We are a service company that rigs and flies cameras over stadium events, and we build our own field equipment. We need the flying carrier of a four-rope camera system: a cable-suspended camera robot that four winches pull through the air above the pitch. The ropes lean and jerk as it travels, yet the picture must stay level and steady. The operator must be able to aim the camera anywhere below and around it.

The winches and ropes exist. The ropes are 3 mm aramid with a glass fibre in the core, which carries video and commands but no power. The camera is a 2/3-inch box type with a B4 zoom lens, about 320 mm long, on a 38 mm dovetail shoe. Crews change it by hand. Since it flies over people, a second hold must catch it if its mount comes undone.

Our own technicians repair the carrier between events with hand tools. This is a premium product: reliability comes before price, though we won't pay for tooling that ten a year can't repay.

| Need | Target or limit |
|---|---|
| Volume | 10 a year |
| Camera and lens | up to 6.5 kg |
| Flying mass, camera included | 34 kg at most, set by the winches |
| Pull of each rope | 700 N, doubled in a jolt |
| Rope directions | rising 0 to 30°, and 30° to either side of the diagonals |
| Rope lean taken out | 30° each way, front to back and sideways, at 120°/s |
| Pan | endless, 180°/s |
| Tilt | straight down to straight up, 180°/s |
| Roll | 25° each way, 180°/s |
| Running time | 4 h at a mean 120 W |
| Transport rack | 1.7 m high, 0.6 m wide, camera level, loose leads aside |
| Weather | rain, -10 to 40 °C |

**Design reasoning**

**What the ropes and the camera ask**

The ropes set the mass. If the carrier hangs 6% of the span below the pulleys, each rope slopes at 0.12, and four of them lift 4 x 700 x 0.12 = 336 N, or 34 kg. A jolt doubles each pull to 1.4 kN, and 6.5 kg of camera then weighs 128 N. The other hard case is sideways acceleration, which turns any mass away from the pivot into a swing.

**A balanced frame around the rope joint**

The simple layout hangs the head under the rope joint as a pendulum. With a 4.6 kg camera the yoke and head weigh about 10.5 kg; 0.6 m down, a start at 3 m/s² gives 10.5 x 3 x 0.6 = 19 N m of swing, which the picture shows. I put the rope joint inside a tall frame instead, with the batteries above and the camera below. The 25.6 kg that hang on the pivots then have their centre of mass an estimated 27 mm below them. The same start gives 2 N m, and without power the weight still pulls the frame toward upright, against the joint's friction.

The ropes meet at a hub on a beam. The beam turns in a ring, and the ring turns between the uprights: a cardan joint. A ball joint would be smaller but leaves no place for motors. The ring is 416 x 390 mm and stands 14 mm clear of each upright, so the frame is 520 mm wide.

**Levelling torque and trim**

A 4.6 kg camera asks at most 25.6 x 9.81 x 0.027 = 6.8 N m, with the frame lying flat. A 6.5 kg camera adds 1.9 x 9.81 x 0.635 = 11.8 N m. The pivot clamps therefore slide 20 mm down the uprights, which takes back 27.5 x 9.81 x 0.020 = 5.4 N m and leaves about 13 N m. The inner axis also bears the ring, an estimated 1 N m more. Two steel plates above the batteries do the fine trim.

One large gearmotor per axis would sit lopsided and pass on its gear play. I use one at each end: 8 N m rated and 12 N m at peak each, so 16 and 24 N m per axis. The pair push slightly against each other to take up the play. At 120°/s the 111:1 gears ask 2,220 rpm. Each motor drives a 15 mm alloy steel pin through a spline, and a sealed 6202 bearing takes the weight. Padded stops stand at 40°, and the controller keeps 2° off them. There is no brake; a plunger locks each axis level for handling.

**Holding a rope without breaking its glass**

A thimble would bend the fibre too sharply. Each rope winds 4.25 turns on a 64 mm drum, so the fibre bends at a radius of 33.5 mm. Wet, at a friction of 0.05, the turns cut 1.4 kN to 1,400 / e^1.34 = 370 N. A screwed strap holds that tail, with a crimped sleeve behind it.

The drum sits on an arm that rises in a swivelling fork. The arm is cranked so that the loaded turn pulls in the fork's own plane. The fork's 12 mm stem sees 1,400 N x 14 mm = 19.6 N m, or 117 MPa, so it is 42CrMo4 steel with a fillet at the root. Four M5 screws hold the hub to the beam. A stud with a hand knob would carry the weight alone if they failed: 34 kg in a jolt is 670 N, or about 10 MPa on its M12 thread, and 6061 yields at 240 MPa.

**A frame that comes apart**

A welded frame would pull out of line and have to be replaced whole. I use 38 x 38 x 2 mm 6061 tube, screwed onto forked plugs on milled corners and blocks. In a jolt the lower bar carries about 300 N at its middle. Each half of it then sees at most 150 N x 180 mm = 27 N m on 3,280 mm³, or 8 MPa. The wall is set by screws and handling, not by strength. The ring, beam and rope arms are 7075.

**One drive, used three times**

Pan has the most to turn: 12.4 kg of yoke, head and camera. At a mean radius that I take as 0.15 m, this is 0.28 kg m², and reaching 180°/s in 0.2 s takes 4.4 N m. On tilt, a camera 20 mm out of balance asks 1.3 N m. The 38 mm frameless motor gives 0.1 N m, so it can't drive directly. A 100:1 strain wave reducer makes it a drive rated at 5.4 N m, with no noticeable play and a crossed-roller bearing that carries the link. Pan, tilt and roll share it. At 180°/s the motor turns at about 3,000 rpm.

Endless pan needs a slip ring, which passes power, data and video. Tilt is driven on one side and idles in a sealed 6903 bearing on the other; that bearing's outer ring floats, so the yoke isn't sprung.

The camera sits on a quick-release clamp. A 4 mm stainless safety wire ties it to the plate underneath, with a shackle that opens by hand.

**Power, leads and rain**

One pack holds 25.2 V x 20 Ah = 504 Wh, or 4.2 h at 120 W. A single pack would meet the time only when new and warm, and its failure would end the flight. Two packs share the load through ideal diodes, and they are also the counterweight.

The levelling motors' leads run inside the right upright. The head's harness runs inside the left one, through the slip ring and down the yoke's arms to keyed sockets. From there every lead enters the head beside a tilt pivot. A loop of video lead behind the head would hang 1 m below the rope joint, the lowest thing on the carrier, and could catch on landing. The two fibre leads are tied outside the right upright. Formed covers close the pod and the pan drive, a fabric cover wraps the head, and the trays in the ring have drains.

**Making ten a year**

Nothing here repays a steel mould. Tubes are sawn and drilled, blocks milled, round pieces turned, and decks laser-cut and bent. The pod cover and pan dome are ABS, vacuum-formed with tapered walls. Two small board covers are printed in PA12. The four ring bars share one drawing and are turned over as needed.

**Building and servicing**

The beam gets its motors first, then the ring closes round it and the rope hub goes on top. The uprights clamp to the pivots, and the lower bar with the pan drive and the top bar with its electronics close the frame. The yoke follows, then the head with its camera, and last the packs. A levelling motor comes off with four screws, with the joint still whole; the inner pair have only 5 mm behind them, so there the rope hub comes off first. The head unplugs at the yoke.

**Check against the brief**

- Payload: to be confirmed. By calculation the camera plate holds, at 54 of 240 MPa in a jolt, and so do the levelling motors, at about 14 of their 16 N m with the clamps slid down. The roll drive's bearing sees about 24 N m, to be checked against its rating.
- Flying mass: to be weighed, and at risk. Estimates run from 31 to 32 kg with a 4.6 kg camera, so 33 to 34 kg with 6.5 kg. There may be no margin. Above 34 kg the milled blocks must be lightened, over and under the pivots alike.
- Rope pull: the fork's stem is met by calculation, at 117 MPa, at most doubled by its fillet, against a yield of at least 650 MPa; the whole path from rope to hub, and the tail's wet grip, are to be tested.
- Rope directions: met. The arms move from 9.5° below to 60° above the hub's plane. All four together reach an estimated 45° before they meet. The forks have no side stops, and neighbouring arms turned 30° toward each other stay over 10 mm apart.
- Rope lean: met, 38° usable each way, as long as taut ropes hold the arms on the hub's low side clear of the ring. Speed to be tested.
- Pan, tilt and roll: met, with endless pan, 143° of tilt each way and 28° of roll. Speed to be tested, and the video lead's slack to be tried over the full tilt.
- Running time: met at the rated capacity, 8.4 h on both packs. Cold running to be tested.
- Rack: met, at 1.49 m high and 0.54 m wide.
- Rain and temperature: to be tested.
- Second hold on the camera: fitted; a drop is to be tested.
- Camera change by hand: missed. It isn't safe without a ground stand.
- Level, steady picture: not shown. The control loop has to be worked out, then tried on jerking ropes.
- Repair with hand tools: met for tubes, levelling motors and boards, which are screwed. Pressed or glued bearings aren't, so their units must be stocked as built spares.
- Ten a year: the processes suit it. Not costed.

Three weak spots remain. Without its camera the frame is top-heavy by about 22 N m, and with the clamps slid down by 21 x 9.81 x 0.020 = 4 N m more, so both locks must go in first. Even locked, it would tip on the ropes with the packs in, so packs come off before the camera and go in after it. Memory isn't enough here: before release the carrier needs a ground stand that holds the frame while the camera is changed. Where it grips the frame, how wide it must stand against the 26 N m and how it leaves the head free have still to be worked out, and the model doesn't have it. If nobody slides the clamps down for a heavy camera, a fallen frame asks 19 N m or more, above the 16 N m rating. The controller must therefore check the balance before take-off and refuse to fly if it is off; how has still to be worked out.

design.py (build123d, millimetres) builds the pieces and their assembly, and ends with product, the parts list, where each made piece names the folder of its shop programs. Its other words: bodies: what moves as one, the first standing still; joins: how the copies of a body hold; joints: a tree, each at 0 in the pose drawn; after: joints that move first; holds_by: the pair that keeps a setting, or hand, or load; stops: copies that meet at the end of a range; couples: gears, screws, belts and cables; cables: drawn only; order: each copy with the way it comes from, and how far; show: about six seconds of the product at work; stands: false if it is held, hung or bolted down; mounted: what a wall, door or bench holds; slings: cloth or cord fast to two bodies; part_of: the larger machine; yearly: how many are made in a year; spec: the ratings, loads, sizes and flows of such a product; drives: what moves each axis; tools: tool points with their payload; unit: two parts of one bought reducer or screw. Part 1 of 4:

FILE: design.py
"""Flying carrier of a four-rope stadium camera: rope hub, cardan ring, frame, pod and three-axis head."""

from math import asin, cos, degrees, hypot, radians, sin, sqrt, tan

from build123d import *


# ---- Pose
hover = 871.08  # cardan centre above the floor, which the rain cover's flap just touches
outer_lean, inner_lean, tilt_angle = -25, 12, 33
ropes = ((225, 2, 10), (135, -4, 34), (45, -16, 31), (315, 21, 8))  # each fork's place on the hub, its swivel, its arm's rise
rope_pull = 700  # N, at 6% sag
rope_leads = ((0, 0), (0, 0), (0, 0), (78, 33))  # how far each rope's end lies above and beside its arm's line
rope_shown = 900  # the ropes run on to the roof pulleys and the ground winches

# ---- Travel, from level; the controller keeps 2 degrees off each stop
cardan_travel, tilt_travel, roll_travel, swivel_travel, arm_travel = 40, 145, 30, 35, 60
stop_pin, stop_len, stop_out, buffer_r = 8, 16, 7.5, 6  # each end stop is a dowel in a polyurethane sleeve
inner_stop_r, outer_stop_r, tilt_stop_r, roll_stop_drop = 40, 33, 41, 14

# ---- Threads: pitch and clearance hole
PITCH = {2: 0.4, 3: 0.5, 4: 0.7, 5: 0.8, 6: 1.0, 8: 1.25, 12: 1.75}
CLEAR = {2: 2.4, 3: 3.4, 4: 4.5, 5: 5.5, 6: 6.6}
lead_in = 0.5
slip = 0.05  # what a pilot lacks to its bore
tight, bond = 0.02, 0.02  # interference of a pressed seat, play of a bonded one
corner_r = 4.5  # inside corners are round

# ---- Frame and yoke
frame_w, frame_up, frame_down = 520, 485, 305
yoke_w, yoke_down, tilt_down = 470, 316, 635
tube, tube_wall = 38, 2
half = tube / 2
plug, plug_len, plug_slot = tube - 2 * tube_wall - 0.3, 44, 20  # forked plugs inside the tubes
tip_screws, plug_screws = (19, 53), (12, 36)  # from a pointed and from a square tube end
corner_leg, corner_cap, corner_floor = 82, 2, 6
half_bar_len = 180
arm_end_w, arm_end_bore, end_screws, end_cover_t = 50, 30, 19, 4
upright_len = frame_up + frame_down - tube
top_bar_len = frame_w - tube
yoke_arm_len = tilt_down - arm_end_w / 2 - yoke_down - half
loom_z, loom_hole = 52, 16  # where the cardan's leads leave the right upright
arm_holes, arm_socket, socket_pitch, socket_nose, arm_plug_len = (13, 29), 9, 0.5, 7, 44  # M9 sockets above an arm's lower end, and their plugs
clamp_h, clamp_w, clamp_ear, clamp_waist = 70, 62, 14, 46
clamp_flank, clamp_play, block_t, cap_t = half - 1, 0.4, 12, 6
trim_slide, peg_d, peg_h = 20, 12, 2.5  # the clamps slide down to trim a heavier camera; a peg in a slot carries the frame while they are slack
clamp_screws = [(x * 28, y * 24.5) for x in (1, -1) for y in (1, -1)]

# ---- Cardan
ring_x, ring_y, ring_top, ring_h = 208, 195, -22, 25
ring_plate, ring_tab, bar_w = 12, 13, 20
apex_flat, side_flat, ring_screws, ring_screw_sink = 65, 52, (29, 47), 6.5
post_w, post_len, post_r, post_bore = 42, 30, 5, 31  # pivot housing
tongue_w, tongue_h, post_screws, post_screw_at, post_grip = 16, 3, 16, 16, 15.5
pivot_gap, pin_seat = 2, 8
track_depth = stop_out - pivot_gap + 1
pin_flange, pin_flange_t, pin_pilot, pin_len, pin_pcd, pin_screws = 36, 3.5, 19, 30, 27, 6
pivot_bearing = (15, 35, 11)  # 6202-2RS
motor_d, motor_len, gearhead_len = 32, 90, 40
motor_pilot, motor_flange_t, motor_shaft_len, motor_screws = 22, 4, 23, [(x * 16, y * 16) for x in (1, -1) for y in (1, -1)]
spline_d, spline_bore, spline_teeth, spline_len = 10, 8.5, 12, 14  # DIN 5480 W10 x 0.75 x 12, sliding fit, greased
lock_r, lock_pin, lock_stroke, lock_len, lock_screws = 29, 6, 8, 22, [(way * 12.5, 0) for way in (1, -1)]  # a plunger locks each axis level
tray_end = ring_x - post_len - motor_len
beam_half, beam_h, beam_waist = ring_y - ring_plate - ring_tab - pivot_gap, 20, 32
beam_horn, beam_notch = 40, 10  # the beam's forked ends, between which the stops swing
sensor_screws = [(x * 16.5, 16.5) for x in (1, -1)]

# ---- Rope hub
hub_d, hub_z, hub_t, hub_foot, hub_shank, hub_thread, fork_r = 86, 0, 12, 40, 16, 12, 30
hub_pcd, hub_screw_sink = 30, 5.5  # four M5 carry the beam and the cardan's torque; stud and knob would carry it alone if they failed
knob_d, knob_h, knob_thread = 46, 23, 16
bush_bore, bush_d, bush_len, bush_flange, thrust_t = 12, 14, 12, (20, 1), 2.5
fork_d, fork_h, fork_pin_z, fork_fillet, arm_pin, arm_pin_len, arm_bush = 22, 24, 14, 1, 6, 16, 8
fork_flats = arm_pin_len - 0.1  # the nut seats on the bolt's shoulder, not on the cheeks
arm_t, arm_eye, arm_reach, arm_washer_gap, slot_floor = 8, 9, 98, 0.65, 3
arm_droop = 9.5  # where an arm meets its fork's floor
heel_land = (3, 8)  # from and to, behind the pin: the flat on which an arm ends its rise
rope_d, drum_d, drum_barrel, drum_bore, drum_spigot, drum_w, drum_rim, drum_pcd = 3, 72, 64, 48, 51, 19, 2, 58
drum_screws = 6  # the spigot takes the rope's pull, the screws its torque
drum_rise = (drum_barrel + rope_d) / 2
# The arm is cranked, so that the loaded turn leaves the drum in the plane of the fork's swivel
crank, web_t, web_face = (27, 39), 6, -rope_d / 2 - 1
web_back = web_face - web_t
keeper_r, keeper_angle = 40, 240  # a post 1 off the rim keeps slack turns on the drum
rope_turns, rope_pinch, sleeve_size = 4.25, 1.8, (7, 9)
lug_u, lug_v, lug_span, lug_h, lug_top = arm_reach - drum_rise, drum_rise + 39, (-14.5, 7.5), 20, 12
rope_clamp_t, clamp_heel, clamp_toe, lug_screws = 8.5, 2.5, 3.5, [(-5, 5.5), (-5, -5.5)]

# ---- Strain wave drive of pan, tilt and roll; z = 0 is the output face
gear_d, gear_len, gear_pcd, gear_pilot, gear_ratio = 70, 17.5, 64, 54, 100
out_d, out_pcd, out_pilot, out_flange, out_flange_t, out_hole = 49, 43, 36, 50, 5, 52
gear_step, gear_floor = 0.5, 6.5  # the fixed ring stands back from the output face; the link's tapped floor under it
drive_d, drive_flange_z, drive_end_z, plate_end_z, drive_pcd = 52, -23.5, -42, -51, 45
cap_z, cap_end_z, cap_bore, cap_boss, tail_lip = -49.5, -63, 39, 23, 16.5
tail_bearing, tail_bearing_z = (10, 19, 5), -66  # 6800-2RS: it centres the wire tube's tail, which slides in it, and seals the cap
rotor_bearing, front_bearing_z, rear_bearing_z = (15, 24, 5), -23, -45  # 6802
stator_d, stator_bore, stator_z, stator_len, magnet_bore = 38, 24.4, -35, 7, 18
rotor_nose, nose_flat, rotor_bore = 14, 6.6, 11.6
wire_tube_d, wire_bore, wire_end_d, wire_tube_z, wire_notch = 11, 8, 10, (-68.5, 10), (2.5, 2)
disc_z, disc_hub, disc_screw_z = -53.2, 17, -58.2  # the wire tube's shoulder sets the output disc 0.6 off the reader
spring_gap = 0.8
lead_r, lead_hole, reader_screws = 15.5, 5.5, [(0, 16.5), (0, -16.5)]
slip_ring_d, slip_ring_len, slip_rotor, slip_flange_t = 22, 44, (7.8, 9), 3
finger_r, finger_z, finger_t = tilt_stop_r + 2, 8, 4  # the tilt hub's stop finger

# ---- Cable ties
tie_w, tie_t, upright_ties, ring_ties = 4.8, 1, (240, 120), (-45, 45)

# ---- Pan
mount_half, mount_d, mount_pocket = frame_w / 2 - half - half_bar_len, 84, 74
base_screws = [(x * 53, y * 14.5) for x in (1, -1) for y in (1, -1)]
pan_neck, pan_pilot, pan_pcd, pan_reach = 36, 18, 27, 16
hub_half, hub_w, hub_h, hub_roof, lid_t = yoke_w / 2 - half - half_bar_len, 56, 43, 7, 2
pan_socket, pan_thread, splitter_d, splitter_z = 14, 16, 18, (26, 56)  # the slip ring's socket in the pan shaft, and the plug on it
lid_screws = [(x * 21, y * 29) for x in (1, -1) for y in (1, -1)]
dome_rim_z, dome_r, dome_h, dome_taper, dome_crown, dome_edge, dome_wall = -307, 161, 129, 5.5, 380, 36, 2.4
pan_base_t, pan_base_r, pan_tab_h = 2, 157.5, 22
pan_board_at = (0, 85)

# ---- Pod
pod_rim_z, pod_r, pod_h, pod_taper, pod_crown, pod_edge, pod_wall = 470, 168, 263, 5, 380, 32, 2.5
cover_sleeve = (4.2, 6, 3)  # keeps a rim screw from crushing its cover
clinch_hole, standoff_hole = 5.4, 4.2  # M4 self-clinching nut, M3 self-clinching standoff
switch_at, switch_size, switch_bush = (52, 38), (16, 28, 24), 12
charge_at, charge_bush, charge_len = (-86, 98), 16, 20
deck_t, pod_base_r, pod_tab_h, tab_w, tab_screw = 4, 163, 28, 20, 7
pod_bolts = [(x * 55, y * 10.5) for x in (1, -1) for y in (1, -1)]
pillars, pillar_d, pillar_h = [(x * 80, y * 76) for x in (1, -1) for y in (1, -1)], 12, 60
harness_x, harness_hole, fibre_holes = 28, 20, [(-58, -34), (-58, 34)]
deck_holes = [(-harness_x, 0), (harness_x, 0), *fibre_holes]
pack, pack_gap, tray_play, tray_lip, pad_size, sleeve_d = (190, 85, 110), 10.6, 0.5, 24, (178, 76, 2), 10
stud_x, stud_len, bar_size, weight_size, weights = 55, 160, (140, 60), (160, 96, 4), 2  # with two, the frame's centre of mass lies 27 below the cardan
board_t, spacer_h = 1.6, 6
driver_x, switches_at, gap_pad = 8, ((29.5, -12), (7, 7)), (20, 28, spacer_h + 0.5)
servo_size, servo_holes = (76, 50), [(x * 34, y * 21) for x in (1, -1) for y in (1, -1)]
control_size, control_holes = (132, 88), [(x * 61, y * 39) for x in (1, -1) for y in (1, -1)]
servo_plugs = {"bus in": (-22, 18), "bus out": (-8, 18), "motor": (33, 0), "encoder": (-19, -20)}
control_plugs = {"pack 1": (60, -22), "pack 2": (60, -2), "switch in": (16, -31), "switch out": (2, -20), "inner cardan": (49, 37), "outer cardan": (35, 37),
                 "pan": (21, 37), "head": (7, 37), "camera": (-26, 37), "converter": (-44, 37), "frame sensor": (-61, 16), "ring sensor": (-61, 0)}
pod_servos = [(105, 43, 0), (105, -43, 0), (-105, 43, 180), (-105, -43, 180)]
control_at, converter_at, pod_imu_at = (0, -94), (0, 97), (10, 38)
converter_size, converter_screws = (110, 70, 40), [(x * 60, y * 26) for x in (1, -1) for y in (1, -1)]
imu_size, imu_screws, case_flange = (26, 26, 12), [(17, 0), (-17, 0)], 4

# ---- Head: x along the lens, origin on the tilt axis
cheek_y, cheek_t, cheek_r, cheek_tail, rebate = 155, 8, 41, 30, 1.5
window_x, window_d = -72, 42
back_x, back_t, back_screws = -120, 12, (-20, 0, 20)  # so far back that the camera balances the head
back_board_y, back_pocket = 92, (56, 48, 9)
shroud_size, shroud_wall, shroud_rim, shroud_hole = (servo_size[0] + 3, servo_size[1] + 3, 30), 2, (6, 5), 8  # the sealed covers of the head's two boards
shroud_screws, seal_d, seal_groove = [(x * 49.5, y * 10) for x in (1, -1) for y in (1, -1)], 3, (3.2, 2)
tilt_pcd, idler_bearing, idler_y = 20, (17, 30, 7), 210  # 6903
circlip_groove, circlip_land, circlip_t = (16.2, 1.1), 1.9, 1  # DIN 471 17 x 1
circlip_back, circlip_neck, circlip_lug, circlip_eye, circlip_gap = 2.3, 1.3, 3.8, 1.7, 2.5
roll_plate_x, roll_plate_t, roll_plate_w, deck_screws = back_x + 2, 10, 64, (-22, 0, 22)
camera_x, camera_size, lens_height, camera_foot = back_x + 25, (105, 86, 110), 67, 14
shoe_x, shoe_len, shoe_w, shoe_z, shoe_grip = -42, 100, 38, 9, 3.5  # Arca-Swiss dovetail, 38 wide with flanks at 45 degrees
release_size, release_screws, jaw_y, jaw_stroke = (60, 56), [(x * 20, y * 16) for x in (1, -1) for y in (1, -1)], 21, 7
balance_x = 45  # where the centre of mass of camera and lens is set, by sliding the shoe
plate_t, plate_w, plate_front = 8, 70, 95
rest_x, rest_t, rest_w, rest_pad, head_imu_x = 84, 10, 44, 2, 40
camera_sockets = {"video": (-82, -1), "remote": (-54, -1), "supply": (-54, 1)}  # x and side
tether_d, tether_bend, tether_bow, tether_screw, tether_plate_x = 4, 25, 9, 6, -98  # the camera's safety wire, and its screw under the plate
eye_d, eye_t, barrel_d, barrel_span, barrel_z, swage_len = 16, 4, 8, (10, 36), 4.5, 20  # its swaged eyes
shackle_d, shackle_r, shackle_leg, shackle_ear, shackle_head = 5, 8, 15, 6, (9, 8)  # its D shackle
anchor_x, anchor_z, anchor_r, anchor_d = -80, 30, 11.5, 6  # the safety ring on the camera's side
lens_x, lens_d, hood_x, hood_front, hood_half = camera_x + camera_size[0], 84, 168, 226, (84, 60)
hood_high = (36, hood_half[1])
cloth, cover_half, band_w, tape_w, tape_t, tape_x = 0.8, 176, 14, 20, 1.5, 42
cover_across, cover_rise = (0.97, 0.88, 0.68, 0.36, 0), (0, 0.65, 0.92, 1, 1)  # from shoulder to crown: shares of the width and of the rise
cover_rows = (  # x, half width, (shoulder, crown) above, (shoulder, crown) below, slackness, depth of the creases
    (-233, 34, (9, 15), (20, 34), 1, 0),
    (-225, 104, (16, 40), (48, 84), 1, 0),
    (-204, 140, (24, 58), (62, 102), 1, 7),
    (-170, 172, (38, 70), (74, 112), 1, 8),
    (-130, 173, (58, 78), (82, 116), 1, 11),
    (-92, 175, (84, 92), (72, 104), 1, 10),
    (-64, 179, (52, 70), (48, 100), 4, 7),
    (-25, 180, (43, 64), (43, 98), 6, 5),
    (12, 180, (43, 66), (43, 96), 7, 5),
    (42, 174, (26, 66), (26, 100), 5, 6),
    (84, 100, (32, 56), (44, 92), 2, 7),
    (126, 90, (32, 52), (42, 78), 1, 5),
    (164, 72, (30, 50), (42, 68), 1, 4),
    (198, hood_half[0], hood_high, hood_high, 1, 0),
    (hood_front, hood_half[0], hood_high, hood_high, 1, 0),
)
flap_y, flap_edge = 118, [(-190, -20), (-190, -80), (-207, -112, 12), (-234, -119, 20), (-252, -119, 3), (-255, -93, 10), (-267, -68, 4),
                          (-240, -20, 8)]  # the loose end under the back


# ---- Drawing tools
DOWN = (Align.CENTER, Align.CENTER, Align.MAX)
UP = (Align.CENTER, Align.CENTER, Align.MIN)
CENTRE = [(0, 0)]


def top(z):
    """A face that looks up, at height z."""
    return Plane.XY.offset(z)


def under(z):
    """A face that looks down, at height z; its y runs against the piece's."""
    return Plane((0, 0, z), (1, 0, 0), (0, 0, -1))


def circle_of(pcd, count, start=0):
    return [(pcd / 2 * cos(radians(start + k * 360 / count)), pcd / 2 * sin(radians(start + k * 360 / count))) for k in range(count)]


def outline(points, plane=Plane.XY):
    """A polygon; a third number rounds that corner."""
    with BuildSketch() as sketch:
        Polygon(*[p[:2] for p in points], align=None)
        for x, y, r in [p for p in points if len(p) == 3]:
            fillet(sketch.vertices().sort_by_distance((x, y, 0))[0], r)
    return plane * sketch.sketch


def both_sides(points):
    """The outline whose right half is given from bottom to top."""
    return [*points, *[(-p[0], *p[1:]) for p in points[::-1] if p[0]]]


def chamfered(profile):
    """A lathe profile of (radius, z); a third number chamfers that corner."""
    points = []
    for k, p in enumerate(profile):
        for q in (profile[k - 1], profile[(k + 1) % len(profile)]) if len(p) == 3 else ():
            share = p[2] / hypot(q[0] - p[0], q[1] - p[1])
            points.append((p[0] + (q[0] - p[0]) * share, p[1] + (q[1] - p[1]) * share))
        points += [p] if len(p) == 2 else []
    return points


def turn(profile):
    revolve(outline(chamfered(profile), Plane.XZ), Axis.Z)


def prism(points, z0, z1, mode=Mode.ADD):
    extrude(outline(points, top(z0)), z1 - z0, dir=(0, 0, 1), mode=mode)


def pocket(face, centre, length, width, depth, r=corner_r):
    with BuildSketch() as sketch, Locations(centre):
        RectangleRounded(length, width, r) if r else Rectangle(length, width)
    extrude(face * sketch.sketch, depth, dir=-face.z_dir, mode=Mode.SUBTRACT)


def bore(face, spots, d, depth, mouth=0):
    """Round holes; mouth chamfers them."""
    with Locations(face), Locations(*spots):
        Cylinder(d / 2, depth, align=DOWN, mode=Mode.SUBTRACT)
        if mouth:
            Cone(d / 2, d / 2 + mouth, mouth, align=DOWN, mode=Mode.SUBTRACT)


def tap(face, spots, m, depth):
    """Blind threads, drilled three pitches deeper."""
    bore(face, spots, m, depth)
    bore(face, spots, m - PITCH[m], depth + 3 * PITCH[m])


def counterbore(face, spots, m, depth, through):
    bore(face, spots, CLEAR[m], through)
    bore(face, spots, {3: 6.5, 4: 8, 5: 10, 6: 11}[m], depth)


def countersink(face, spots, m, through):
    """For ISO 10642 heads."""
    bore(face, spots, CLEAR[m], through, mouth=(2.24 * m - CLEAR[m]) / 2)


def plug_holes(face, spots):
    """Threads through both cheeks of a forked plug; face is its middle plane."""
    bore(face.offset(half), spots, 4, tube)


# ---- Frame and yoke
def square_tube(length, pointed_ends):
    """Tube along x; a pointed end meets its neighbour inside a corner."""
    with BuildSketch(Plane.YZ) as sketch:
        Rectangle(tube, tube)
        Rectangle(tube - 2 * tube_wall, tube - 2 * tube_wall, mode=Mode.SUBTRACT)
    extrude(sketch.sketch, length)
    for x, way in ((0, 1), (length, -1))[:pointed_ends]:
        for side in (1, -1):
            prism([(x, 0), (x + way * half, side * half), (x, side * half)], -half, half, Mode.SUBTRACT)
        bore(top(half), [(x + way * s, 0) for s in tip_screws], CLEAR[4], tube)


def trim_slot(side):
    """For the clamp cap's peg, in the outer wall."""
    with BuildSketch() as sketch:
        SlotCenterToCenter(trim_slide, peg_d + clamp_play)
    wall = Plane((frame_down - half - trim_slide / 2, side * half, 0), (1, 0, 0), (0, side, 0))
    extrude(wall * sketch.sketch, -tube_wall, mode=Mode.SUBTRACT)


def make_left_upright():
    with BuildPart() as part:
        square_tube(upright_len, 2)
        trim_slot(1)
    return part.part


def make_right_upright():
    with BuildPart() as part:
        square_tube(upright_len, 2)
        trim_slot(-1)
        bore(Plane((frame_down - half + loom_z, half, 0), (1, 0, 0), (0, 1, 0)), CENTRE, loom_hole, tube_wall)
    return part.part


def make_top_bar():
    with BuildPart() as part:
        square_tube(top_bar_len, 2)
        roof = Plane((top_bar_len / 2, half, 0), (1, 0, 0), (0, 1, 0))
        bore(roof, pod_bolts, CLEAR[5], tube)
        bore(roof.offset(tube_wall - tube), pod_bolts, 10, tube_wall)  # for the bolts' heads and the key
        bore(roof, deck_holes[:2], harness_hole + 6, tube_wall)
    return part.part


def make_half_bar():
    with BuildPart() as part:
        square_tube(half_bar_len, 1)
        bore(top(half), [(half_bar_len - s, 0) for s in plug_screws], CLEAR[4], tube)
    return part.part


def make_yoke_arm():
    with BuildPart() as part:
        square_tube(yoke_arm_len, 1)
        bore(Plane((0, half, 0), (1, 0, 0), (0, 1, 0)), [(yoke_arm_len - s, 0) for s in plug_screws], CLEAR[4], tube)
        bore(top(half), [(yoke_arm_len - s, 0) for s in arm_holes], arm_socket, tube_wall)
    return part.part


def make_corner():
    """Stands on its cap; the two forked legs rise at 45 degrees."""
    def leg(along, across):
        return (along + across) / sqrt(2), (along - across) / sqrt(2)

    cap, end, neck = tube / sqrt(2), corner_leg - half, 2 * corner_r + 0.4
    with BuildPart() as part:
        side = [(cap, -corner_cap), (cap, 0), (half, 0, corner_r), (half, neck, corner_r), (plug / sqrt(2) + neck, neck),
                (*leg(end, plug / 2), 2), (*leg(end, -plug / 2), 2), (0, plug / sqrt(2))]
        extrude(outline(both_sides(side), Plane.XZ), plug / 2, both=True)
        Box(2 * cap, tube, corner_cap, align=DOWN)
        bore(Plane.XZ.offset(half), [(0, plug / sqrt(2) + 3.5)], 10, tube)  # clears the tubes' inner corner
        with Locations((0, 0, corner_floor)):
            Box(2 * corner_leg, plug_slot, corner_leg, align=UP, mode=Mode.SUBTRACT)
        plug_holes(Plane.XZ, [(way * s / sqrt(2), s / sqrt(2)) for s in tip_screws for way in (1, -1)])
    return part.part


def clamp_half(thickness):
    """z = 0 lies on the upright, which runs along x."""
    ear = clamp_h / 2 - clamp_ear
    side = [(clamp_h / 2, -clamp_w / 2, 3), (clamp_h / 2, clamp_w / 2, 3), (ear, clamp_w / 2, 2), (ear, clamp_waist / 2, corner_r)]
    side = [(x, -y, r) for x, y, r in side[:1:-1]] + side
    prism(both_sides(side), -thickness, clamp_flank)
    pocket(top(clamp_flank), (0, 0), clamp_h, tube + clamp_play, clamp_flank, 0)


def make_pivot_block():
    room = 0.75
    swing = cardan_travel - degrees(room / outer_stop_r)
    with BuildPart() as part:
        clamp_half(block_t)
        prism(both_sides([(clamp_h / 2, -clamp_w / 2, 3), (clamp_h / 2, clamp_w / 2, 3)]), -block_t, 0)
        bore(top(0), CENTRE, pin_flange + 0.5, block_t - pin_seat)
        bore(top(pin_seat - block_t), CENTRE, pin_pilot, pin_seat, lead_in)
        bore(top(0), circle_of(pin_pcd, pin_screws, 30), 3, block_t)
        tap(top(clamp_flank), clamp_screws, 5, 15.5)
        with BuildSketch(top(-block_t)) as track:  # its ends stop the ring
            SlotArc(Edge.make_circle(outer_stop_r, start_angle=180 - swing, end_angle=180 + swing), 2 * (buffer_r + room))
            with Locations((-clamp_h / 2, 0)):
                Rectangle(2 * buffer_r, 2 * outer_stop_r * sin(radians(swing)))
        extrude(track.sketch, track_depth, mode=Mode.SUBTRACT)
        bore(under(-block_t), [(lock_r, 0)], lock_pin + 0.2, block_t, lead_in)
    return part.part


def make_clamp_cap():
    with BuildPart() as part:
        clamp_half(cap_t)
        Cylinder(peg_d / 2, peg_h, align=UP)
        bore(top(clamp_flank), clamp_screws, CLEAR[5], clamp_flank + cap_t)
    return part.part


# ---- Cardan
def spline_outline(root, tip, play=0):
    """Teeth from the root radius to the tip radius; the flanks are straight"""
    mean = (spline_d + spline_bore) / 4
    flank = [(r, mean * radians(90 / spline_teeth) - (r - mean) * tan(radians(30 - 90 / spline_teeth)) - play) for r in (root, tip)]
    tooth = [(u, -v) for u, v in flank] + flank[::-1]
    return [(u * c - v * s, u * s + v * c) for c, s in circle_of(2, spline_teeth) for u, v in tooth]


hub_spline = spline_outline(spline_bore / 2 - 0.15, spline_d / 2 + 0.05)


def stop_hole(face, spots, depth=stop_len - stop_out):
    bore(face, spots, stop_pin + bond, depth, lead_in)


def pivot_pin_profile():
    journal, shoulder, relief = (pivot_bearing[0] + tight / 2) / 2, pin_seat + pivot_gap, spline_d / 2 + 0.25
    return [(relief, -pin_flange_t), (pin_flange / 2, -pin_flange_t, lead_in), (pin_flange / 2, 0), ((pin_pilot - slip) / 2, 0),
            ((pin_pilot - slip) / 2, shoulder, 0.3), (journal, shoulder), (journal, pin_len, 1), (spline_bore / 2, pin_len, 1),
            (spline_bore / 2, pin_len - spline_len), (relief, pin_len - spline_len)]


def make_pivot_pin():
    """The gearmotor's 12 N m press the spline's flanks with 33 MPa."""
    with BuildPart() as part:
        turn(pivot_pin_profile())
        prism(hub_spline, pin_len - spline_len, pin_len, Mode.SUBTRACT)
        countersink(under(-pin_flange_t), circle_of(pin_pcd, pin_screws, 30), 3, pin_flange_t)
    return part.part


def make_pivot_housing():
    """Bearing at z = 0, gearmotor at the far end, foot toward -y."""
    tongue, root = (tongue_w - slip) / 2, ring_top - tongue_h + 0.5
    with BuildPart() as part:
        prism(both_sides([(tongue, root), (tongue, ring_top), (post_w / 2, ring_top), (post_w / 2, post_w / 2, post_r)]), -post_len, 0)
        bore(top(0), CENTRE, pivot_bearing[1] + bond, pivot_bearing[2], lead_in)
        bore(top(0), CENTRE, post_bore, pivot_bearing[2] + 2)
        bore(under(-post_len), CENTRE, motor_pilot, post_len, lead_in)
        tap(under(-post_len), motor_screws, 4, 7.5)
        tap(Plane.XZ.offset(-ring_top), [(way * post_screws, -post_screw_at) for way in (1, -1)], 4, 10.5)
        tap(Plane((0, post_w / 2, -post_screw_at), (1, 0, 0), (0, 1, 0)), lock_screws, 4, 9.5)
    return part.part


def make_ring_bar():
    """A quarter of the ring, with a tab at each end."""
    x, y, start = ring_x - ring_plate, ring_y - ring_plate, post_w / 2 + slip
    slant = apex_flat + ring_y - round(bar_w * sqrt(2))
    with BuildPart() as part:
        prism([(x, start, 5), (x, side_flat + ring_plate), (apex_flat + ring_plate, y), (start, y), (start, y - ring_tab),
               (slant - y + ring_tab, y - ring_tab, 12), (x - ring_tab, slant - x + ring_tab, 12), (x - ring_tab, start)], -ring_h / 2, ring_h / 2)
        bore(Plane((0, y, 0), (1, 0, 0), (0, 1, 0)), [(s, 0) for s in ring_screws], 6, ring_tab + 2.5)
        bore(Plane.YZ.offset(x), [(s, 0) for s in ring_screws], 6, ring_tab + 2.5)
    return part.part


def ring_plate_end(flat):
    """The end of an apex or side plate runs on in line with the bar: (along, depth from the outer face)."""
    return [(flat + ring_plate - 3, -ring_plate), (flat + ring_plate - 3, 3 - ring_plate), (flat, 0)]


def make_apex_block():
    """Outer face at z = 0, pivot on the z axis, y up."""
    bottom, depth, reach = ring_top - ring_h, ring_plate + ring_tab, apex_flat + ring_plate - 3
    with BuildPart() as part:
        prism(both_sides([(reach, bottom), (reach, ring_top), (post_w / 2, ring_top, corner_r), (post_w / 2, post_w / 2, 3)]), -ring_plate, 0)
        prism(both_sides([(post_w / 2, bottom), (post_w / 2, post_w / 2, 3), (6, lock_r + 7, 5)]), -depth, -ring_plate)
        for way in (1, -1):
            corner = [(way * x, z) for x, z in ring_plate_end(apex_flat)[1:]] + [(way * reach, 0)]
            extrude(outline(corner, Plane.XZ), -bottom, dir=(0, -1, 0), mode=Mode.SUBTRACT)
        bore(top(0), CENTRE, pin_flange + 0.5, depth - pin_seat)
        bore(top(pin_seat - depth), CENTRE, pin_pilot, pin_seat, lead_in)
        bore(top(0), circle_of(pin_pcd, pin_screws), 3, depth)
        stop_hole(under(-depth), [(0, inner_stop_r)])
        bore(under(-depth), [(0, -lock_r)], lock_pin + 0.2, ring_tab, lead_in)
        tap(top(0), sensor_screws, 3, 7)
        counterbore(top(0), [(way * s, ring_top - ring_h / 2) for s in ring_screws for way in (1, -1)], 6, ring_screw_sink, ring_plate)
    return part.part


def housing_seat(outer, way, height):
    """Groove and screw holes under a pivot housing whose bearing face is at y = outer."""
    pocket(top(0), (0, outer - way * 12), tongue_w, 2 * post_len, tongue_h)
    counterbore(under(-height), [(x * post_screws, way * post_screw_at - outer) for x in (1, -1)], 4, height - post_grip, height)


def make_side_block():
    """Outer face at y = 0, top at z = 0; its tray runs inward under the gearmotor."""
    length = ring_x - tray_end
    with BuildPart() as part:
        prism(both_sides([(post_w / 2, -length, 6), (post_w / 2, -ring_plate, corner_r), *ring_plate_end(side_flat)]), -ring_h, 0)
        housing_seat(0, 1, ring_h)
        pocket(top(0), (0, -(length + post_len) / 2), post_w - 8, length - post_len - 8, ring_h - 3, 6.5)
        bore(top(0), [(0, 12 - length), (0, -post_len - 12)], 6, ring_h)  # drains
        stop_hole(Plane((0, 0, -outer_stop_r - ring_top), (1, 0, 0), (0, 1, 0)), CENTRE)
        counterbore(Plane((0, 0, -ring_h / 2), (1, 0, 0), (0, 1, 0)), [(way * s, 0) for s in ring_screws for way in (1, -1)], 6, ring_screw_sink, ring_plate)
    return part.part


def make_inner_beam():
    """Along y, top at z = 0."""
    wide, slim, foot = post_w / 2, beam_waist / 2, beam_half - post_len
    stop = inner_stop_r * sin(radians(cardan_travel)) + buffer_r
    quarter = [(wide + 3, 20, 10), (slim, 36, 20), (slim, foot - 14, 20), (beam_horn, beam_half - 14, 6), (beam_horn, beam_half, 2), (stop, beam_half),
               (stop, beam_half - beam_notch, corner_r)]
    with BuildPart() as part:
        prism(both_sides([(x, -y, *r) for x, y, *r in quarter[::-1]] + quarter), -beam_h, 0)
        for way in (1, -1):
            housing_seat(way * beam_half, way, beam_h)
            pocket(top(0), (0, way * 78), beam_waist - 8, 80, beam_h - 4, 6.5)
            bore(top(0), [(0, way * 46), (0, way * 110)], 6, beam_h)  # drains
        bore(top(0), CENTRE, hub_shank, beam_h, lead_in)
        counterbore(under(-beam_h), circle_of(hub_pcd, 4, 45), 5, hub_screw_sink, beam_h)
    return part.part


# ---- Rope hub
stud_root, stud_end = ring_top - beam_h + 3, ring_top - beam_h - 15


def rope_hub_profile():
    shank, thread = (hub_shank - slip) / 2, hub_thread / 2
    return [(0, stud_end), (thread, stud_end, 1.2), (thread, stud_root), (shank, stud_root, lead_in), (shank, ring_top), (hub_foot / 2, ring_top, lead_in),
            (hub_foot / 2, hub_z), (hub_d / 2, hub_z, 1), (hub_d / 2, hub_z + hub_t, 1), (0, hub_z + hub_t)]


def make_rope_hub():
    with BuildPart() as part:
        turn(rope_hub_profile())
        bore(top(hub_z + hub_t), circle_of(2 * fork_r, 4, 45), bush_d, hub_t, lead_in)
        tap(under(ring_top), circle_of(hub_pcd, 4, 45), 5, 12)
        tap(under(stud_end), CENTRE, 5, 10)  # for the knob's lock screw
    return part.part


def hub_knob_outline():
    """Seat at z = 0."""
    mouth = hub_thread / 2 + 0.5
    return outline([(0, -knob_h), (knob_d / 2, -knob_h, 10), (knob_d / 2, 0, 1), (mouth, 0), (mouth, -1), (0, -1)])


def make_hub_knob():
    with BuildPart() as part:
        revolve(Plane.XZ * hub_knob_outline(), Axis.Z)
        bore(top(0), CENTRE, hub_thread, knob_thread)
        bore(top(0), CENTRE, hub_thread - PITCH[hub_thread], knob_thread + 3)
        bore(top(0), CENTRE, CLEAR[5], knob_h)  # for a screw of finer pitch, which locks the knob
    return part.part


fork_stem = hub_t + bush_flange[1] + 0.2


def rope_fork_outline():
    stem = (bush_bore - slip) / 2
    shank = [(0, -fork_stem - 13), (4, -fork_stem - 13, 0.9), (4, -fork_stem), (stem, -fork_stem, 0.3), (stem, 0), (fork_d / 2, 0, lead_in),
             (fork_d / 2, fork_h, 2), (0, fork_h)]
    return outline([(*p, fork_fillet) if p == (stem, 0) else p for p in chamfered(shank)])


def make_rope_fork():
    with BuildPart() as part:
        revolve(Plane.XZ * rope_fork_outline(), Axis.Z)
        pocket(top(fork_h), (0, 0), 2 * fork_d, arm_t + 2 * arm_washer_gap, fork_h - slot_floor, 0)
        for side in (1, -1):
            pocket(top(fork_h), (0, side * (fork_flats + fork_d) / 2), 2 * fork_d, fork_d, fork_h - slot_floor, 0)
        bore(Plane.XZ.offset(fork_d / 2), [(0, fork_pin_z)], arm_pin, fork_d)
    return part.part


keeper_at = (arm_reach + keeper_r * cos(radians(keeper_angle)), drum_rise + keeper_r * sin(radians(keeper_angle)))


def make_rope_arm():
    """Pin at the origin, rope along x, drum on the web's +z face."""
    drum, lug_end = (arm_reach, drum_rise), lug_v + lug_h / 2
    left, right = (lug_u + x for x in lug_span)
    with BuildPart() as part:
        with BuildSketch(top(web_back)) as sketch:
            Circle(arm_eye)
            floor = fork_pin_z - slot_floor
            heel = [(0, 0), (0, -arm_eye), (-heel_land[0], -floor), (-heel_land[1], -floor), (-arm_eye, 0)]
            add(Rot(0, 0, -arm_travel) * outline(heel))
            Polygon((0, -arm_eye), (48, -arm_eye), (arm_reach + 4, drum_rise - drum_d / 2 + 1), drum, (right, drum_rise), (right, lug_end), (left, lug_end),
                    (left, 24), (24, arm_eye), (0, arm_eye), align=None)
            with Locations(drum):
                Circle(drum_d / 2)
            fillet([sketch.vertices().sort_by_distance(p)[0] for p in ((left, 24, 0), (24, arm_eye, 0), (right, lug_v - 12, 0))], 6)
        extrude(amount=arm_t / 2 - web_back)
        pocket(under(web_back), (0, 0), 2 * crank[0], 4 * arm_eye, -arm_t / 2 - web_back, 0)
        pocket(top(arm_t / 2), (crank[1] + arm_reach, 0), 2 * arm_reach, 2 * arm_reach, arm_t / 2 - web_face, 0)
        prism([(left, lug_end - lug_h), (right, lug_end - lug_h), (right, lug_end), (left, lug_end)], web_face, lug_top)
        face = top(web_face)
        bore(top(arm_t / 2), CENTRE, arm_bush, arm_t, 0.3)
        bore(face, [drum], drum_spigot, web_t, lead_in)
        bore(face, [(drum[0] + x, drum[1] + y) for x, y in circle_of(drum_pcd, drum_screws, 90)], CLEAR[3], web_t)
        bore(face, [keeper_at], 3, web_t)
        bore(top(arm_t / 2), [(21, 0), (33, 2), (45, 6), (57, 11), (60, 25), (60, 42), (60, 55)], 7.5, arm_t / 2 - web_back)
        tap(top(lug_top), [(lug_u + x, lug_v + y) for x, y in lug_screws], 4, 13)
    return part.part


def rope_drum_profile():
    spigot, barrel = (drum_spigot - slip) / 2, drum_barrel / 2
    return [(drum_bore / 2, 1 - web_t), (spigot, 1 - web_t, 0.3), (spigot, 0), (barrel, 0), (barrel, drum_w - drum_rim),
            (drum_d / 2, drum_w - drum_rim, lead_in),
            (drum_d / 2, drum_w, lead_in), (drum_bore / 2, drum_w, 1)]


def make_rope_drum():
    with BuildPart() as part:
        turn(rope_drum_profile())
        tap(under(0), circle_of(drum_pcd, drum_screws, 270), 3, 11)
    return part.part


def make_rope_clamp():
    """A strap: its heel stands on z = 0, and its fluted toe bears on the rope alone, which runs along y."""
    heel = lug_span[0]
    with BuildPart() as part:
        prism([(heel, -lug_h / 2, 1), (clamp_toe, -lug_h / 2, 2), (clamp_toe, lug_h / 2, 2), (heel, lug_h / 2, 1)], 0, rope_clamp_t)
        pocket(under(0), (0, 0), -2 * (heel + clamp_heel), lug_h, rope_pinch, 0)
        for x, y in lug_screws:
            pocket(under(rope_pinch), (clamp_toe, y), 2 * (clamp_toe - x - 2.5), 3.6, 0.6, 1.7)
        bore(top(rope_clamp_t), lug_screws, CLEAR[4], rope_clamp_t)
    return part.part


# ---- Strain wave drive, all
lead_spots = circle_of(2 * lead_r, 3)[:2]  # motor lead, encoder lead


def drive_housing_profile():
    seat = (rotor_bearing[1] + bond) / 2
    return [(seat - 1.5, 1 - gear_len), ((gear_pilot - slip) / 2, 1 - gear_len, 0.3), ((gear_pilot - slip) / 2, -gear_len), (gear_d / 2, -gear_len, lead_in),
            (gear_d / 2, drive_flange_z, lead_in),
            (drive_d / 2, drive_flange_z), (drive_d / 2, drive_end_z, lead_in), (stator_d / 2, drive_end_z, lead_in), (stator_d / 2, stator_z + stator_len),
            (stator_d / 2 - 0.6, stator_z + stator_len),
            (stator_d / 2 - 0.6, front_bearing_z), (seat, front_bearing_z, 0.3), (seat, front_bearing_z + rotor_bearing[2]),
            (seat - 1.5, front_bearing_z + rotor_bearing[2])]


def make_drive_housing():
    with BuildPart() as part:
        turn(drive_housing_profile())
        bore(under(drive_flange_z), circle_of(gear_pcd, 8, 22.5), CLEAR[3], -drive_flange_z - gear_len)
        tap(under(drive_end_z), circle_of(drive_pcd, 3, 60), 3, 11)
    return part.part


def drive_end_plate_profile():
    seat, spigot, floor = (rotor_bearing[1] + bond) / 2, (stator_d - slip) / 2, rear_bearing_z - spring_gap
    return [(seat, drive_end_z + 2, 0.3), (spigot, drive_end_z + 2, 0.3), (spigot, drive_end_z), (drive_d / 2, drive_end_z, lead_in),
            (drive_d / 2, cap_z, 0.3), ((cap_bore - slip) / 2, cap_z), ((cap_bore - slip) / 2, plate_end_z, 0.3),
            (seat + 1, plate_end_z), (seat + 1, floor - 1.5), (seat - 2, floor - 1.5), (seat - 2, floor), (seat, floor)]


def make_drive_end_plate():
    with BuildPart() as part:
        turn(drive_end_plate_profile())
        face = under(plate_end_z)
        bore(face, circle_of(drive_pcd, 3, 60), CLEAR[3], drive_end_z - plate_end_z)
        bore(face, [(lead_r + 0.3, 0)], 4, drive_end_z - plate_end_z + 2)
        tap(face, reader_screws, 2, 4.5)
    return part.part


def drive_cap_profile():
    seat, lip, floor, end = (tail_bearing[1] - tight / 2) / 2, tail_lip / 2, tail_bearing_z + tail_bearing[2], tail_bearing_z - 1.5
    return [(cap_bore / 2, cap_z, 0.3), (drive_d / 2, cap_z, 0.3), (drive_d / 2, cap_end_z, 0.5), (cap_boss / 2, cap_end_z), (cap_boss / 2, end, lead_in),
            (lip, end), (lip, tail_bearing_z), (seat, tail_bearing_z), (seat, floor, 0.3), (cap_bore / 2, floor)]


def make_drive_cap():
    with BuildPart() as part:
        turn(drive_cap_profile())
        bore(under(cap_end_z), circle_of(drive_pcd, 3, 60), CLEAR[3], cap_z - cap_end_z)
        bore(top(cap_end_z + 2), lead_spots, lead_hole, 2)
    return part.part


def rotor_shaft_profile():
    nose, journal, seat = rotor_nose / 2, (rotor_bearing[0] + tight / 2) / 2, (magnet_bore - 0.04) / 2
    rear, collar = rear_bearing_z + rotor_bearing[2], stator_z + stator_len + 1
    return [(rotor_bore / 2, -2.5), (nose - 0.02, -2.5, 0.3), (nose - 0.02, -9), (journal, -9, 0.2), (journal, front_bearing_z), (journal + 1, front_bearing_z),
            (journal + 1, front_bearing_z - 1),
            (10, front_bearing_z - 1), (10, collar), (seat, collar), (seat, rear + 1, 0.2), (journal + 1, rear + 1), (journal + 1, rear), (journal, rear),
            (journal, -48, 0.2),
            (nose - 0.02, -48), (nose - 0.02, plate_end_z + 0.5, 0.3), (rotor_bore / 2, plate_end_z + 0.5)]


def make_rotor_shaft():
    with BuildPart() as part:
        turn(rotor_shaft_profile())
        pocket(top(0), (nose_flat + 2, 0), 4, rotor_nose, 9, 0)  # drives the wave generator
    return part.part


def wire_tube_profile():
    body, end, (tail, front) = wire_tube_d / 2, (wire_end_d - bond) / 2, wire_tube_z
    return [(wire_bore / 2, tail), (end, tail, 0.3), (end, disc_z), (body, disc_z), (body, -2), (end, -2), (end, front, 0.3), (wire_bore / 2, front)]


def make_wire_tube():
    with BuildPart() as part:
        turn(wire_tube_profile())
        pocket(under(wire_tube_z[0]), (0, 0), 2 * wire_tube_d, *wire_notch, 0)  # drives the slip ring
    return part.part


wire_seat, wire_land = wire_end_d / 2, wire_bore / 2 + 0.25


def output_face():
    """The start of each output's profile: the wire tube's seat, the pilot in the reducer, the flange."""
    pilot = (out_pilot - slip) / 2
    return [(wire_land, wire_tube_z[1]), (wire_seat, wire_tube_z[1]), (wire_seat, -1.5, 0.3), (pilot, -1.5, 0.3), (pilot, 0), (out_flange / 2, 0, 0.3)]


pan_end, socket_seat = pan_reach + 4, 8


def pan_shaft_profile():
    pilot = (pan_pilot - slip) / 2
    return [*output_face(), (out_flange / 2, out_flange_t, 0.3), (pan_neck / 2, out_flange_t), (pan_neck / 2, pan_reach, lead_in), (pilot, pan_reach),
            (pilot, pan_end, lead_in), (pan_socket / 2, pan_end, 0.3), (pan_socket / 2, pan_end - socket_seat), (wire_land, pan_end - socket_seat)]


def make_pan_shaft():
    with BuildPart() as part:
        turn(pan_shaft_profile())
        bore(top(out_flange_t), circle_of(out_pcd, 8), CLEAR[3], out_flange_t)
        tap(top(pan_reach), circle_of(pan_pcd, 6), 4, 10)
    return part.part


tilt_drive_y = cheek_y + cheek_t - gear_floor + gear_step
tilt_reach = yoke_w / 2 - tilt_drive_y


def tilt_hub_profile(reach):
    """reach: the radius of the step that the stop finger is cut from."""
    hub, face = (arm_end_bore - slip) / 2, finger_z + finger_t
    step_out = [(out_flange / 2, finger_z), (reach, finger_z)] * (reach > out_flange / 2)
    return [*output_face(), *step_out, (reach, face), (hub, face), (hub, tilt_reach, lead_in), (wire_land, tilt_reach)]


def make_tilt_hub():
    """Its stop finger points along -y."""
    spread, far = radians(180 - tilt_travel) - asin(buffer_r / tilt_stop_r), 2 * finger_r
    with BuildPart() as part:
        turn(tilt_hub_profile(out_flange / 2))
        with BuildSketch(top(finger_z)) as finger:
            Polygon((0, 0), (-far * sin(spread), -far * cos(spread)), (far * sin(spread), -far * cos(spread)), align=None)
            Circle(finger_r, mode=Mode.INTERSECT)
            Circle(out_flange / 2)
            fillet([v for v in finger.vertices() if v.Y < -1 and hypot(v.X, v.Y) < finger_r - 1], 6.5)
            Circle(wire_tube_d, mode=Mode.SUBTRACT)
        extrude(amount=finger_t)
        bore(top(finger_z + finger_t), circle_of(out_pcd, 8), CLEAR[3], finger_z + finger_t)
        tap(top(tilt_reach), circle_of(tilt_pcd, 6), 4, 9.5)
    return part.part


trunnion_z = idler_y - tilt_drive_y + gear_step
circlip_z = trunnion_z + idler_bearing[2] + circlip_groove[1]  # the groove's outer flank


def trunnion_profile():
    """z = 0 seats in the cheek."""
    journal, end = (idler_bearing[0] + tight / 2) / 2, circlip_z + circlip_land
    pilot, flange = (gear_d - slip) / 2, gear_d / 2 + 4
    return [(5, -5, lead_in), (flange, -5, lead_in), (flange, -rebate - 0.2), (pilot, -rebate - 0.2), (pilot, 0, 0.3), (16, 0), (16, 8), (13, 11),
            (13, trunnion_z - 2, lead_in),
            (journal + 1.5, trunnion_z - 2), (journal + 1.5, trunnion_z), (journal, trunnion_z), (journal, end, lead_in), (5, end)]


def make_trunnion():
    with BuildPart() as part:
        turn(trunnion_profile())
        with BuildSketch(top(circlip_z)):
            Circle(idler_bearing[1] / 2)
            Circle(circlip_groove[0] / 2, mode=Mode.SUBTRACT)
        extrude(amount=-circlip_groove[1], mode=Mode.SUBTRACT)
        bore(top(0), circle_of(gear_pcd, 4, 22.5), CLEAR[3], 5)
    return part.part


def drive_seat(z):
    """Pilot, passage and threads for a drive whose fixed ring lies on a floor from z - gear_floor to z."""
    bore(top(z + 2), CENTRE, gear_d + slip, 2)
    bore(top(z), CENTRE, out_hole, gear_floor + 1)
    bore(top(z), circle_of(gear_pcd, 8, 22.5), 3, gear_floor + 1)


# ---- Pan and yoke
def make_pan_mount():
    """Joins the two lower half bars, underside at z = 0"""
    floor = gear_floor + 1
    with BuildPart() as part:
        with BuildSketch() as sketch:
            Circle(mount_d / 2)
            Rectangle(2 * mount_half, tube)
            fillet([v for v in sketch.vertices() if abs(abs(v.Y) - half) < 0.01 and abs(v.X) < mount_d / 2], 8)
        extrude(sketch.sketch, tube)
        with Locations((0, 0, half)):
            Box(2 * (mount_half + plug_len), plug, plug)
        bore(top(tube), CENTRE, mount_pocket, tube - floor - 2)
        drive_seat(floor)
        for way in (1, -1):
            pocket(top(tube), (way * 90, 0), 2 * (90 - mount_d / 2), plug_slot, tube - 6, 6.5)
        plug_holes(Plane.XZ, [(way * (mount_half + s), half) for s in plug_screws for way in (1, -1)])
        tap(under(0), base_screws, 4, 7.5)
    return part.part


hub_drop = yoke_down + half - (frame_down - gear_floor - 1 + gear_step + pan_reach)  # the bridge's centre line under the hub's top


def make_yoke_hub():
    """Top at z = 0, bridge along x; hollow from below."""
    with BuildPart() as part:
        prism(both_sides([(hub_half, -hub_w / 2, 3), (hub_half, hub_w / 2, 3)]), -hub_h, 0)
        with Locations((0, 0, -hub_drop)):
            Box(2 * (hub_half + plug_len), plug, plug)
        pocket(under(-hub_h), (0, 0), 3 * (hub_half + plug_len), plug_slot, hub_h - hub_roof, 0)
        bore(under(-hub_h), CENTRE, 40, hub_h - hub_roof)
        bore(top(0), CENTRE, pan_pilot, hub_roof, lead_in)
        bore(top(0), circle_of(pan_pcd, 6), CLEAR[4], hub_roof)
        plug_holes(Plane.XZ, [(way * (hub_half + s), -hub_drop) for s in plug_screws for way in (1, -1)])
        tap(under(-hub_h), [(y, x) for x, y in lid_screws], 3, 7.5)
    return part.part


def make_hub_lid():
    with BuildPart() as part:
        with BuildSketch():
            RectangleRounded(2 * hub_half, hub_w, 3)
        extrude(amount=lid_t)
        bore(top(lid_t), [(y, x) for x, y in lid_screws], CLEAR[3], lid_t)
    return part.part


def make_arm_end():
    """Tilt axis along z, forked plug toward +x."""
    with BuildPart() as part:
        prism(both_sides([(arm_end_w / 2, -arm_end_w / 2, 3), (arm_end_w / 2, arm_end_w / 2, 3)]), -half, half)
        with Locations((arm_end_w / 2 + plug_len / 2, 0, 0)):
            Box(plug_len, plug, plug)
        pocket(Plane.XZ.offset(half), (arm_end_w / 2 + 4 + plug_len, 0), 2 * plug_len, plug_slot, tube, 0)
        for face in (top(half), under(-half)):
            bore(face, CENTRE, arm_end_bore + bond, tube, lead_in)
        plug_holes(Plane.XY, [(arm_end_w / 2 + s, 0) for s in plug_screws])
        tap(top(half), circle_of(2 * end_screws * sqrt(2), 4, 45), 4, 9.5)
    return part.part


def end_cover():
    with BuildSketch() as sketch:
        RectangleRounded(arm_end_w, arm_end_w, 3)
    extrude(sketch.sketch, end_cover_t)
    bore(top(end_cover_t), circle_of(2 * end_screws * sqrt(2), 4, 45), CLEAR[4], end_cover_t)


def make_torque_plate():
    with BuildPart() as part:
        end_cover()
        bore(top(end_cover_t), circle_of(tilt_pcd, 6), CLEAR[4], end_cover_t)
    return part.part


def make_idler_cover():
    with BuildPart() as part:
        end_cover()
    return part.part

# ---- Tilt frame and cradle, under the rain cover
def make_cheek():
    """Inner face at z = cheek_t."""
    end = back_x - back_t
    with BuildPart() as part:
        with BuildSketch():
            Circle(cheek_r)
            Polygon((0, -cheek_r), (0, cheek_r), (end, cheek_tail), (end, -cheek_tail), align=None)
        extrude(amount=cheek_t)
        drive_seat(gear_floor)
        pocket(top(cheek_t), (end + back_t / 2, 0), back_t, 2 * cheek_r, rebate, 0)
        bore(top(cheek_t), [(window_x, 0)], window_d, cheek_t)
        stop_hole(under(0), [(-tilt_stop_r, 0)], cheek_t)
        bore(top(cheek_t), [(end + back_t / 2, y) for y in back_screws], CLEAR[4], cheek_t)
    return part.part


roll_stop_y = (roll_plate_w / 2 + buffer_r + roll_stop_drop * sin(radians(roll_travel))) / cos(radians(roll_travel))  # the roll plate's foot meets the stops


def make_back_bar():
    """Front face at z = 0, the roll drive's seat above; along x."""
    reach = cheek_y + rebate
    with BuildPart() as part:
        prism(both_sides([(20, -cheek_r, 100), (reach, -cheek_tail), (reach, cheek_tail), (20, cheek_r, 100)]), 0, back_t)
        bore(top(back_t), CENTRE, mount_pocket, back_t - gear_floor - 2)
        drive_seat(gear_floor)
        for way in (1, -1):
            pocket(under(0), (way * back_board_y, 0), *back_pocket, 6.5)
            stop_hole(under(0), [(way * roll_stop_y, -roll_stop_drop)])
            tap(top(back_t), [(way * back_board_y + x, y) for x, y in servo_holes + shroud_screws], 3, 8)
            tap(Plane((way * reach, 0, back_t / 2), (0, 1, 0), (way, 0, 0)), [(y, 0) for y in back_screws], 4, 11)
    return part.part


roll_drive_x = back_x - gear_floor + gear_step
roll_reach = roll_plate_x + roll_plate_t - roll_drive_x
roll_foot = lens_height + rebate


def make_roll_plate():
    """In the drive's coordinates; its foot is toward -y."""
    with BuildPart() as part:
        with BuildSketch(top(roll_reach - roll_plate_t)):
            Circle(roll_plate_w / 2)
            Rectangle(roll_plate_w, roll_foot, align=(Align.CENTER, Align.MAX))
        extrude(amount=roll_plate_t)
        Cylinder(out_flange / 2, roll_reach, align=UP)
        Cylinder((out_pilot - slip) / 2, 1.5, align=DOWN)
        bore(under(-1.5), CENTRE, wire_end_d, wire_tube_z[1] + 1.5, 0.3)
        bore(top(roll_reach), CENTRE, 2 * wire_land, roll_reach - wire_tube_z[1], 1)
        bore(top(roll_reach), circle_of(out_pcd, 8), CLEAR[3], roll_reach)
        tap(Plane.XZ.offset(roll_foot), [(x, roll_reach - roll_plate_t / 2) for x in deck_screws], 5, 11)
    return part.part


def make_camera_plate():
    """Top at z = 0."""
    with BuildPart() as part:
        prism([(roll_plate_x, -plate_w / 2), (0, -plate_w / 2, 100), (plate_front, -rest_w / 2 - 2, 4), (plate_front, rest_w / 2 + 2, 4), (0, plate_w / 2, 100),
               (roll_plate_x, plate_w / 2)], -plate_t, 0)
        pocket(top(0), (roll_plate_x + roll_plate_t / 2, 0), roll_plate_t, plate_w, rebate, 0)
        pocket(top(0), (shoe_x, 0), 76, 22, plate_t, 6.5)
        bore(top(0), [(shoe_x + x, y) for x, y in release_screws], CLEAR[4], plate_t)
        bore(top(0), [(roll_plate_x + roll_plate_t / 2, y) for y in deck_screws], CLEAR[5], plate_t)
        bore(top(0), [(rest_x, y) for y in (14, -14)], CLEAR[4], plate_t)
        bore(top(0), [(head_imu_x + x, y) for x, y in imu_screws], 3, plate_t)
        bore(top(0), [(tether_plate_x, 0)], tether_screw, plate_t)
    return part.part


def shroud_outline(grow):
    with BuildSketch() as sketch:
        RectangleRounded(shroud_size[0] + 2 * grow, shroud_size[1] + 2 * grow, 3 + grow)
    return sketch.sketch


def make_board_cover():
    """Its rim lies on z = 0; the roof has a grommet over each plug."""
    rim, rim_t = shroud_rim
    with BuildPart() as part:
        extrude(shroud_outline(shroud_wall), shroud_size[2] + shroud_wall)
        fillet(part.edges().group_by(Axis.Z)[-1], 1.5)
        with BuildSketch():
            add(shroud_outline(rim))
            RectangleRounded(2 * shroud_screws[0][0] + 9, 2 * shroud_screws[0][1] + 9, 4)
        extrude(amount=rim_t)
        extrude(shroud_outline(0), shroud_size[2], mode=Mode.SUBTRACT)
        extrude(shroud_outline((rim + seal_groove[0]) / 2) - shroud_outline((rim - seal_groove[0]) / 2), seal_groove[1], mode=Mode.SUBTRACT)
        bore(top(rim_t), shroud_screws, CLEAR[3], rim_t)
        bore(top(shroud_size[2] + shroud_wall), list(servo_plugs.values()), shroud_hole, shroud_wall)
    return part.part


def make_lens_rest():
    """Lens axis along z, foot toward -y."""
    with BuildPart() as part:
        prism(both_sides([(rest_w / 2, -lens_height), (rest_w / 2, -lens_d / 2 + 5)]), -rest_t / 2, rest_t / 2)
        bore(top(rest_t / 2), CENTRE, lens_d + 2 * rest_pad - 0.6, rest_t)
        tap(Plane.XZ.offset(lens_height), [(14, 0), (-14, 0)], 4, 9.5)
    return part.part


# ---- Covers
def dome_section(r, height, taper, crown, edge, inset):
    """Half section of a cover, from its rim at z = 0; inset is measured into the wall."""
    lean = radians(taper)
    with BuildSketch() as sketch:
        Polygon((0, 0), (r - inset / cos(lean), 0), (r - inset / cos(lean) - 2 * height * tan(lean), 2 * height), (0, 2 * height), align=None)
        with Locations((0, height - crown)):
            Circle(crown - inset, mode=Mode.INTERSECT)
        fillet([v for v in sketch.vertices() if v.X > 1 and v.Y > 1], edge - inset)
    return Plane.XZ * sketch.sketch


pod_shape = (pod_r, pod_h, pod_taper, pod_crown, pod_edge)
dome_shape = (dome_r, dome_h, dome_taper, dome_crown, dome_edge)


def rim_screw(r, taper, height, angle):
    """The place on a cover's wall, at a height above the rim, with z pointing out."""
    return Rot(0, 0, angle) * Pos(r - height * tan(radians(taper)), 0, height) * Rot(0, 90 - taper, 0)


pod_screw_z = frame_up + pod_tab_h - tab_screw - pod_rim_z
dome_screw_z = -frame_down - pan_base_t + pan_tab_h - tab_screw - dome_rim_z
rim_angles = (45, 135, 225, 315)  # of the covers' screws


def cover(shape, wall, notch, screw_z):
    revolve(dome_section(*shape, 0), Axis.Z)
    revolve(dome_section(*shape, wall), Axis.Z, mode=Mode.SUBTRACT)
    pocket(under(0), (0, 0), frame_w, tube + 1, notch, 0)
    for angle in rim_angles:
        bore(Plane(rim_screw(shape[0], shape[2], screw_z, angle)).offset(1), CENTRE, cover_sleeve[1] + 0.2, wall + 3)


def make_pod_cover():
    with BuildPart() as part:
        cover(pod_shape, pod_wall, frame_up - pod_rim_z + 0.5, pod_screw_z)
    return part.part


def make_pan_dome():
    with BuildPart() as part:
        cover(dome_shape, dome_wall, tube - frame_down - dome_rim_z + 0.5, dome_screw_z)
    return part.part


def quarter_section(width, shoulder, crown, slack=1):
    """From the seam up to the crown."""
    return [(width, 0), *[(u * width, shoulder + (crown - shoulder) * v ** slack) for u, v in zip(cover_across, cover_rise)]]


def cover_section(row):
    """Inside of a rain cover half, from seam to seam; the creases shift from row to row."""
    return [[Vector(cover_rows[row][0], y, side * (z - cover_rows[row][5] * (2 < k < 8) * ((k * k + 2 * row + k * row) % 3) / 2))
             for k, (y, z) in enumerate(both_sides(quarter_section(cover_rows[row][1], *cover_rows[row][2 + (side < 0)], cover_rows[row][4])))]
             for side in (1, -1)]
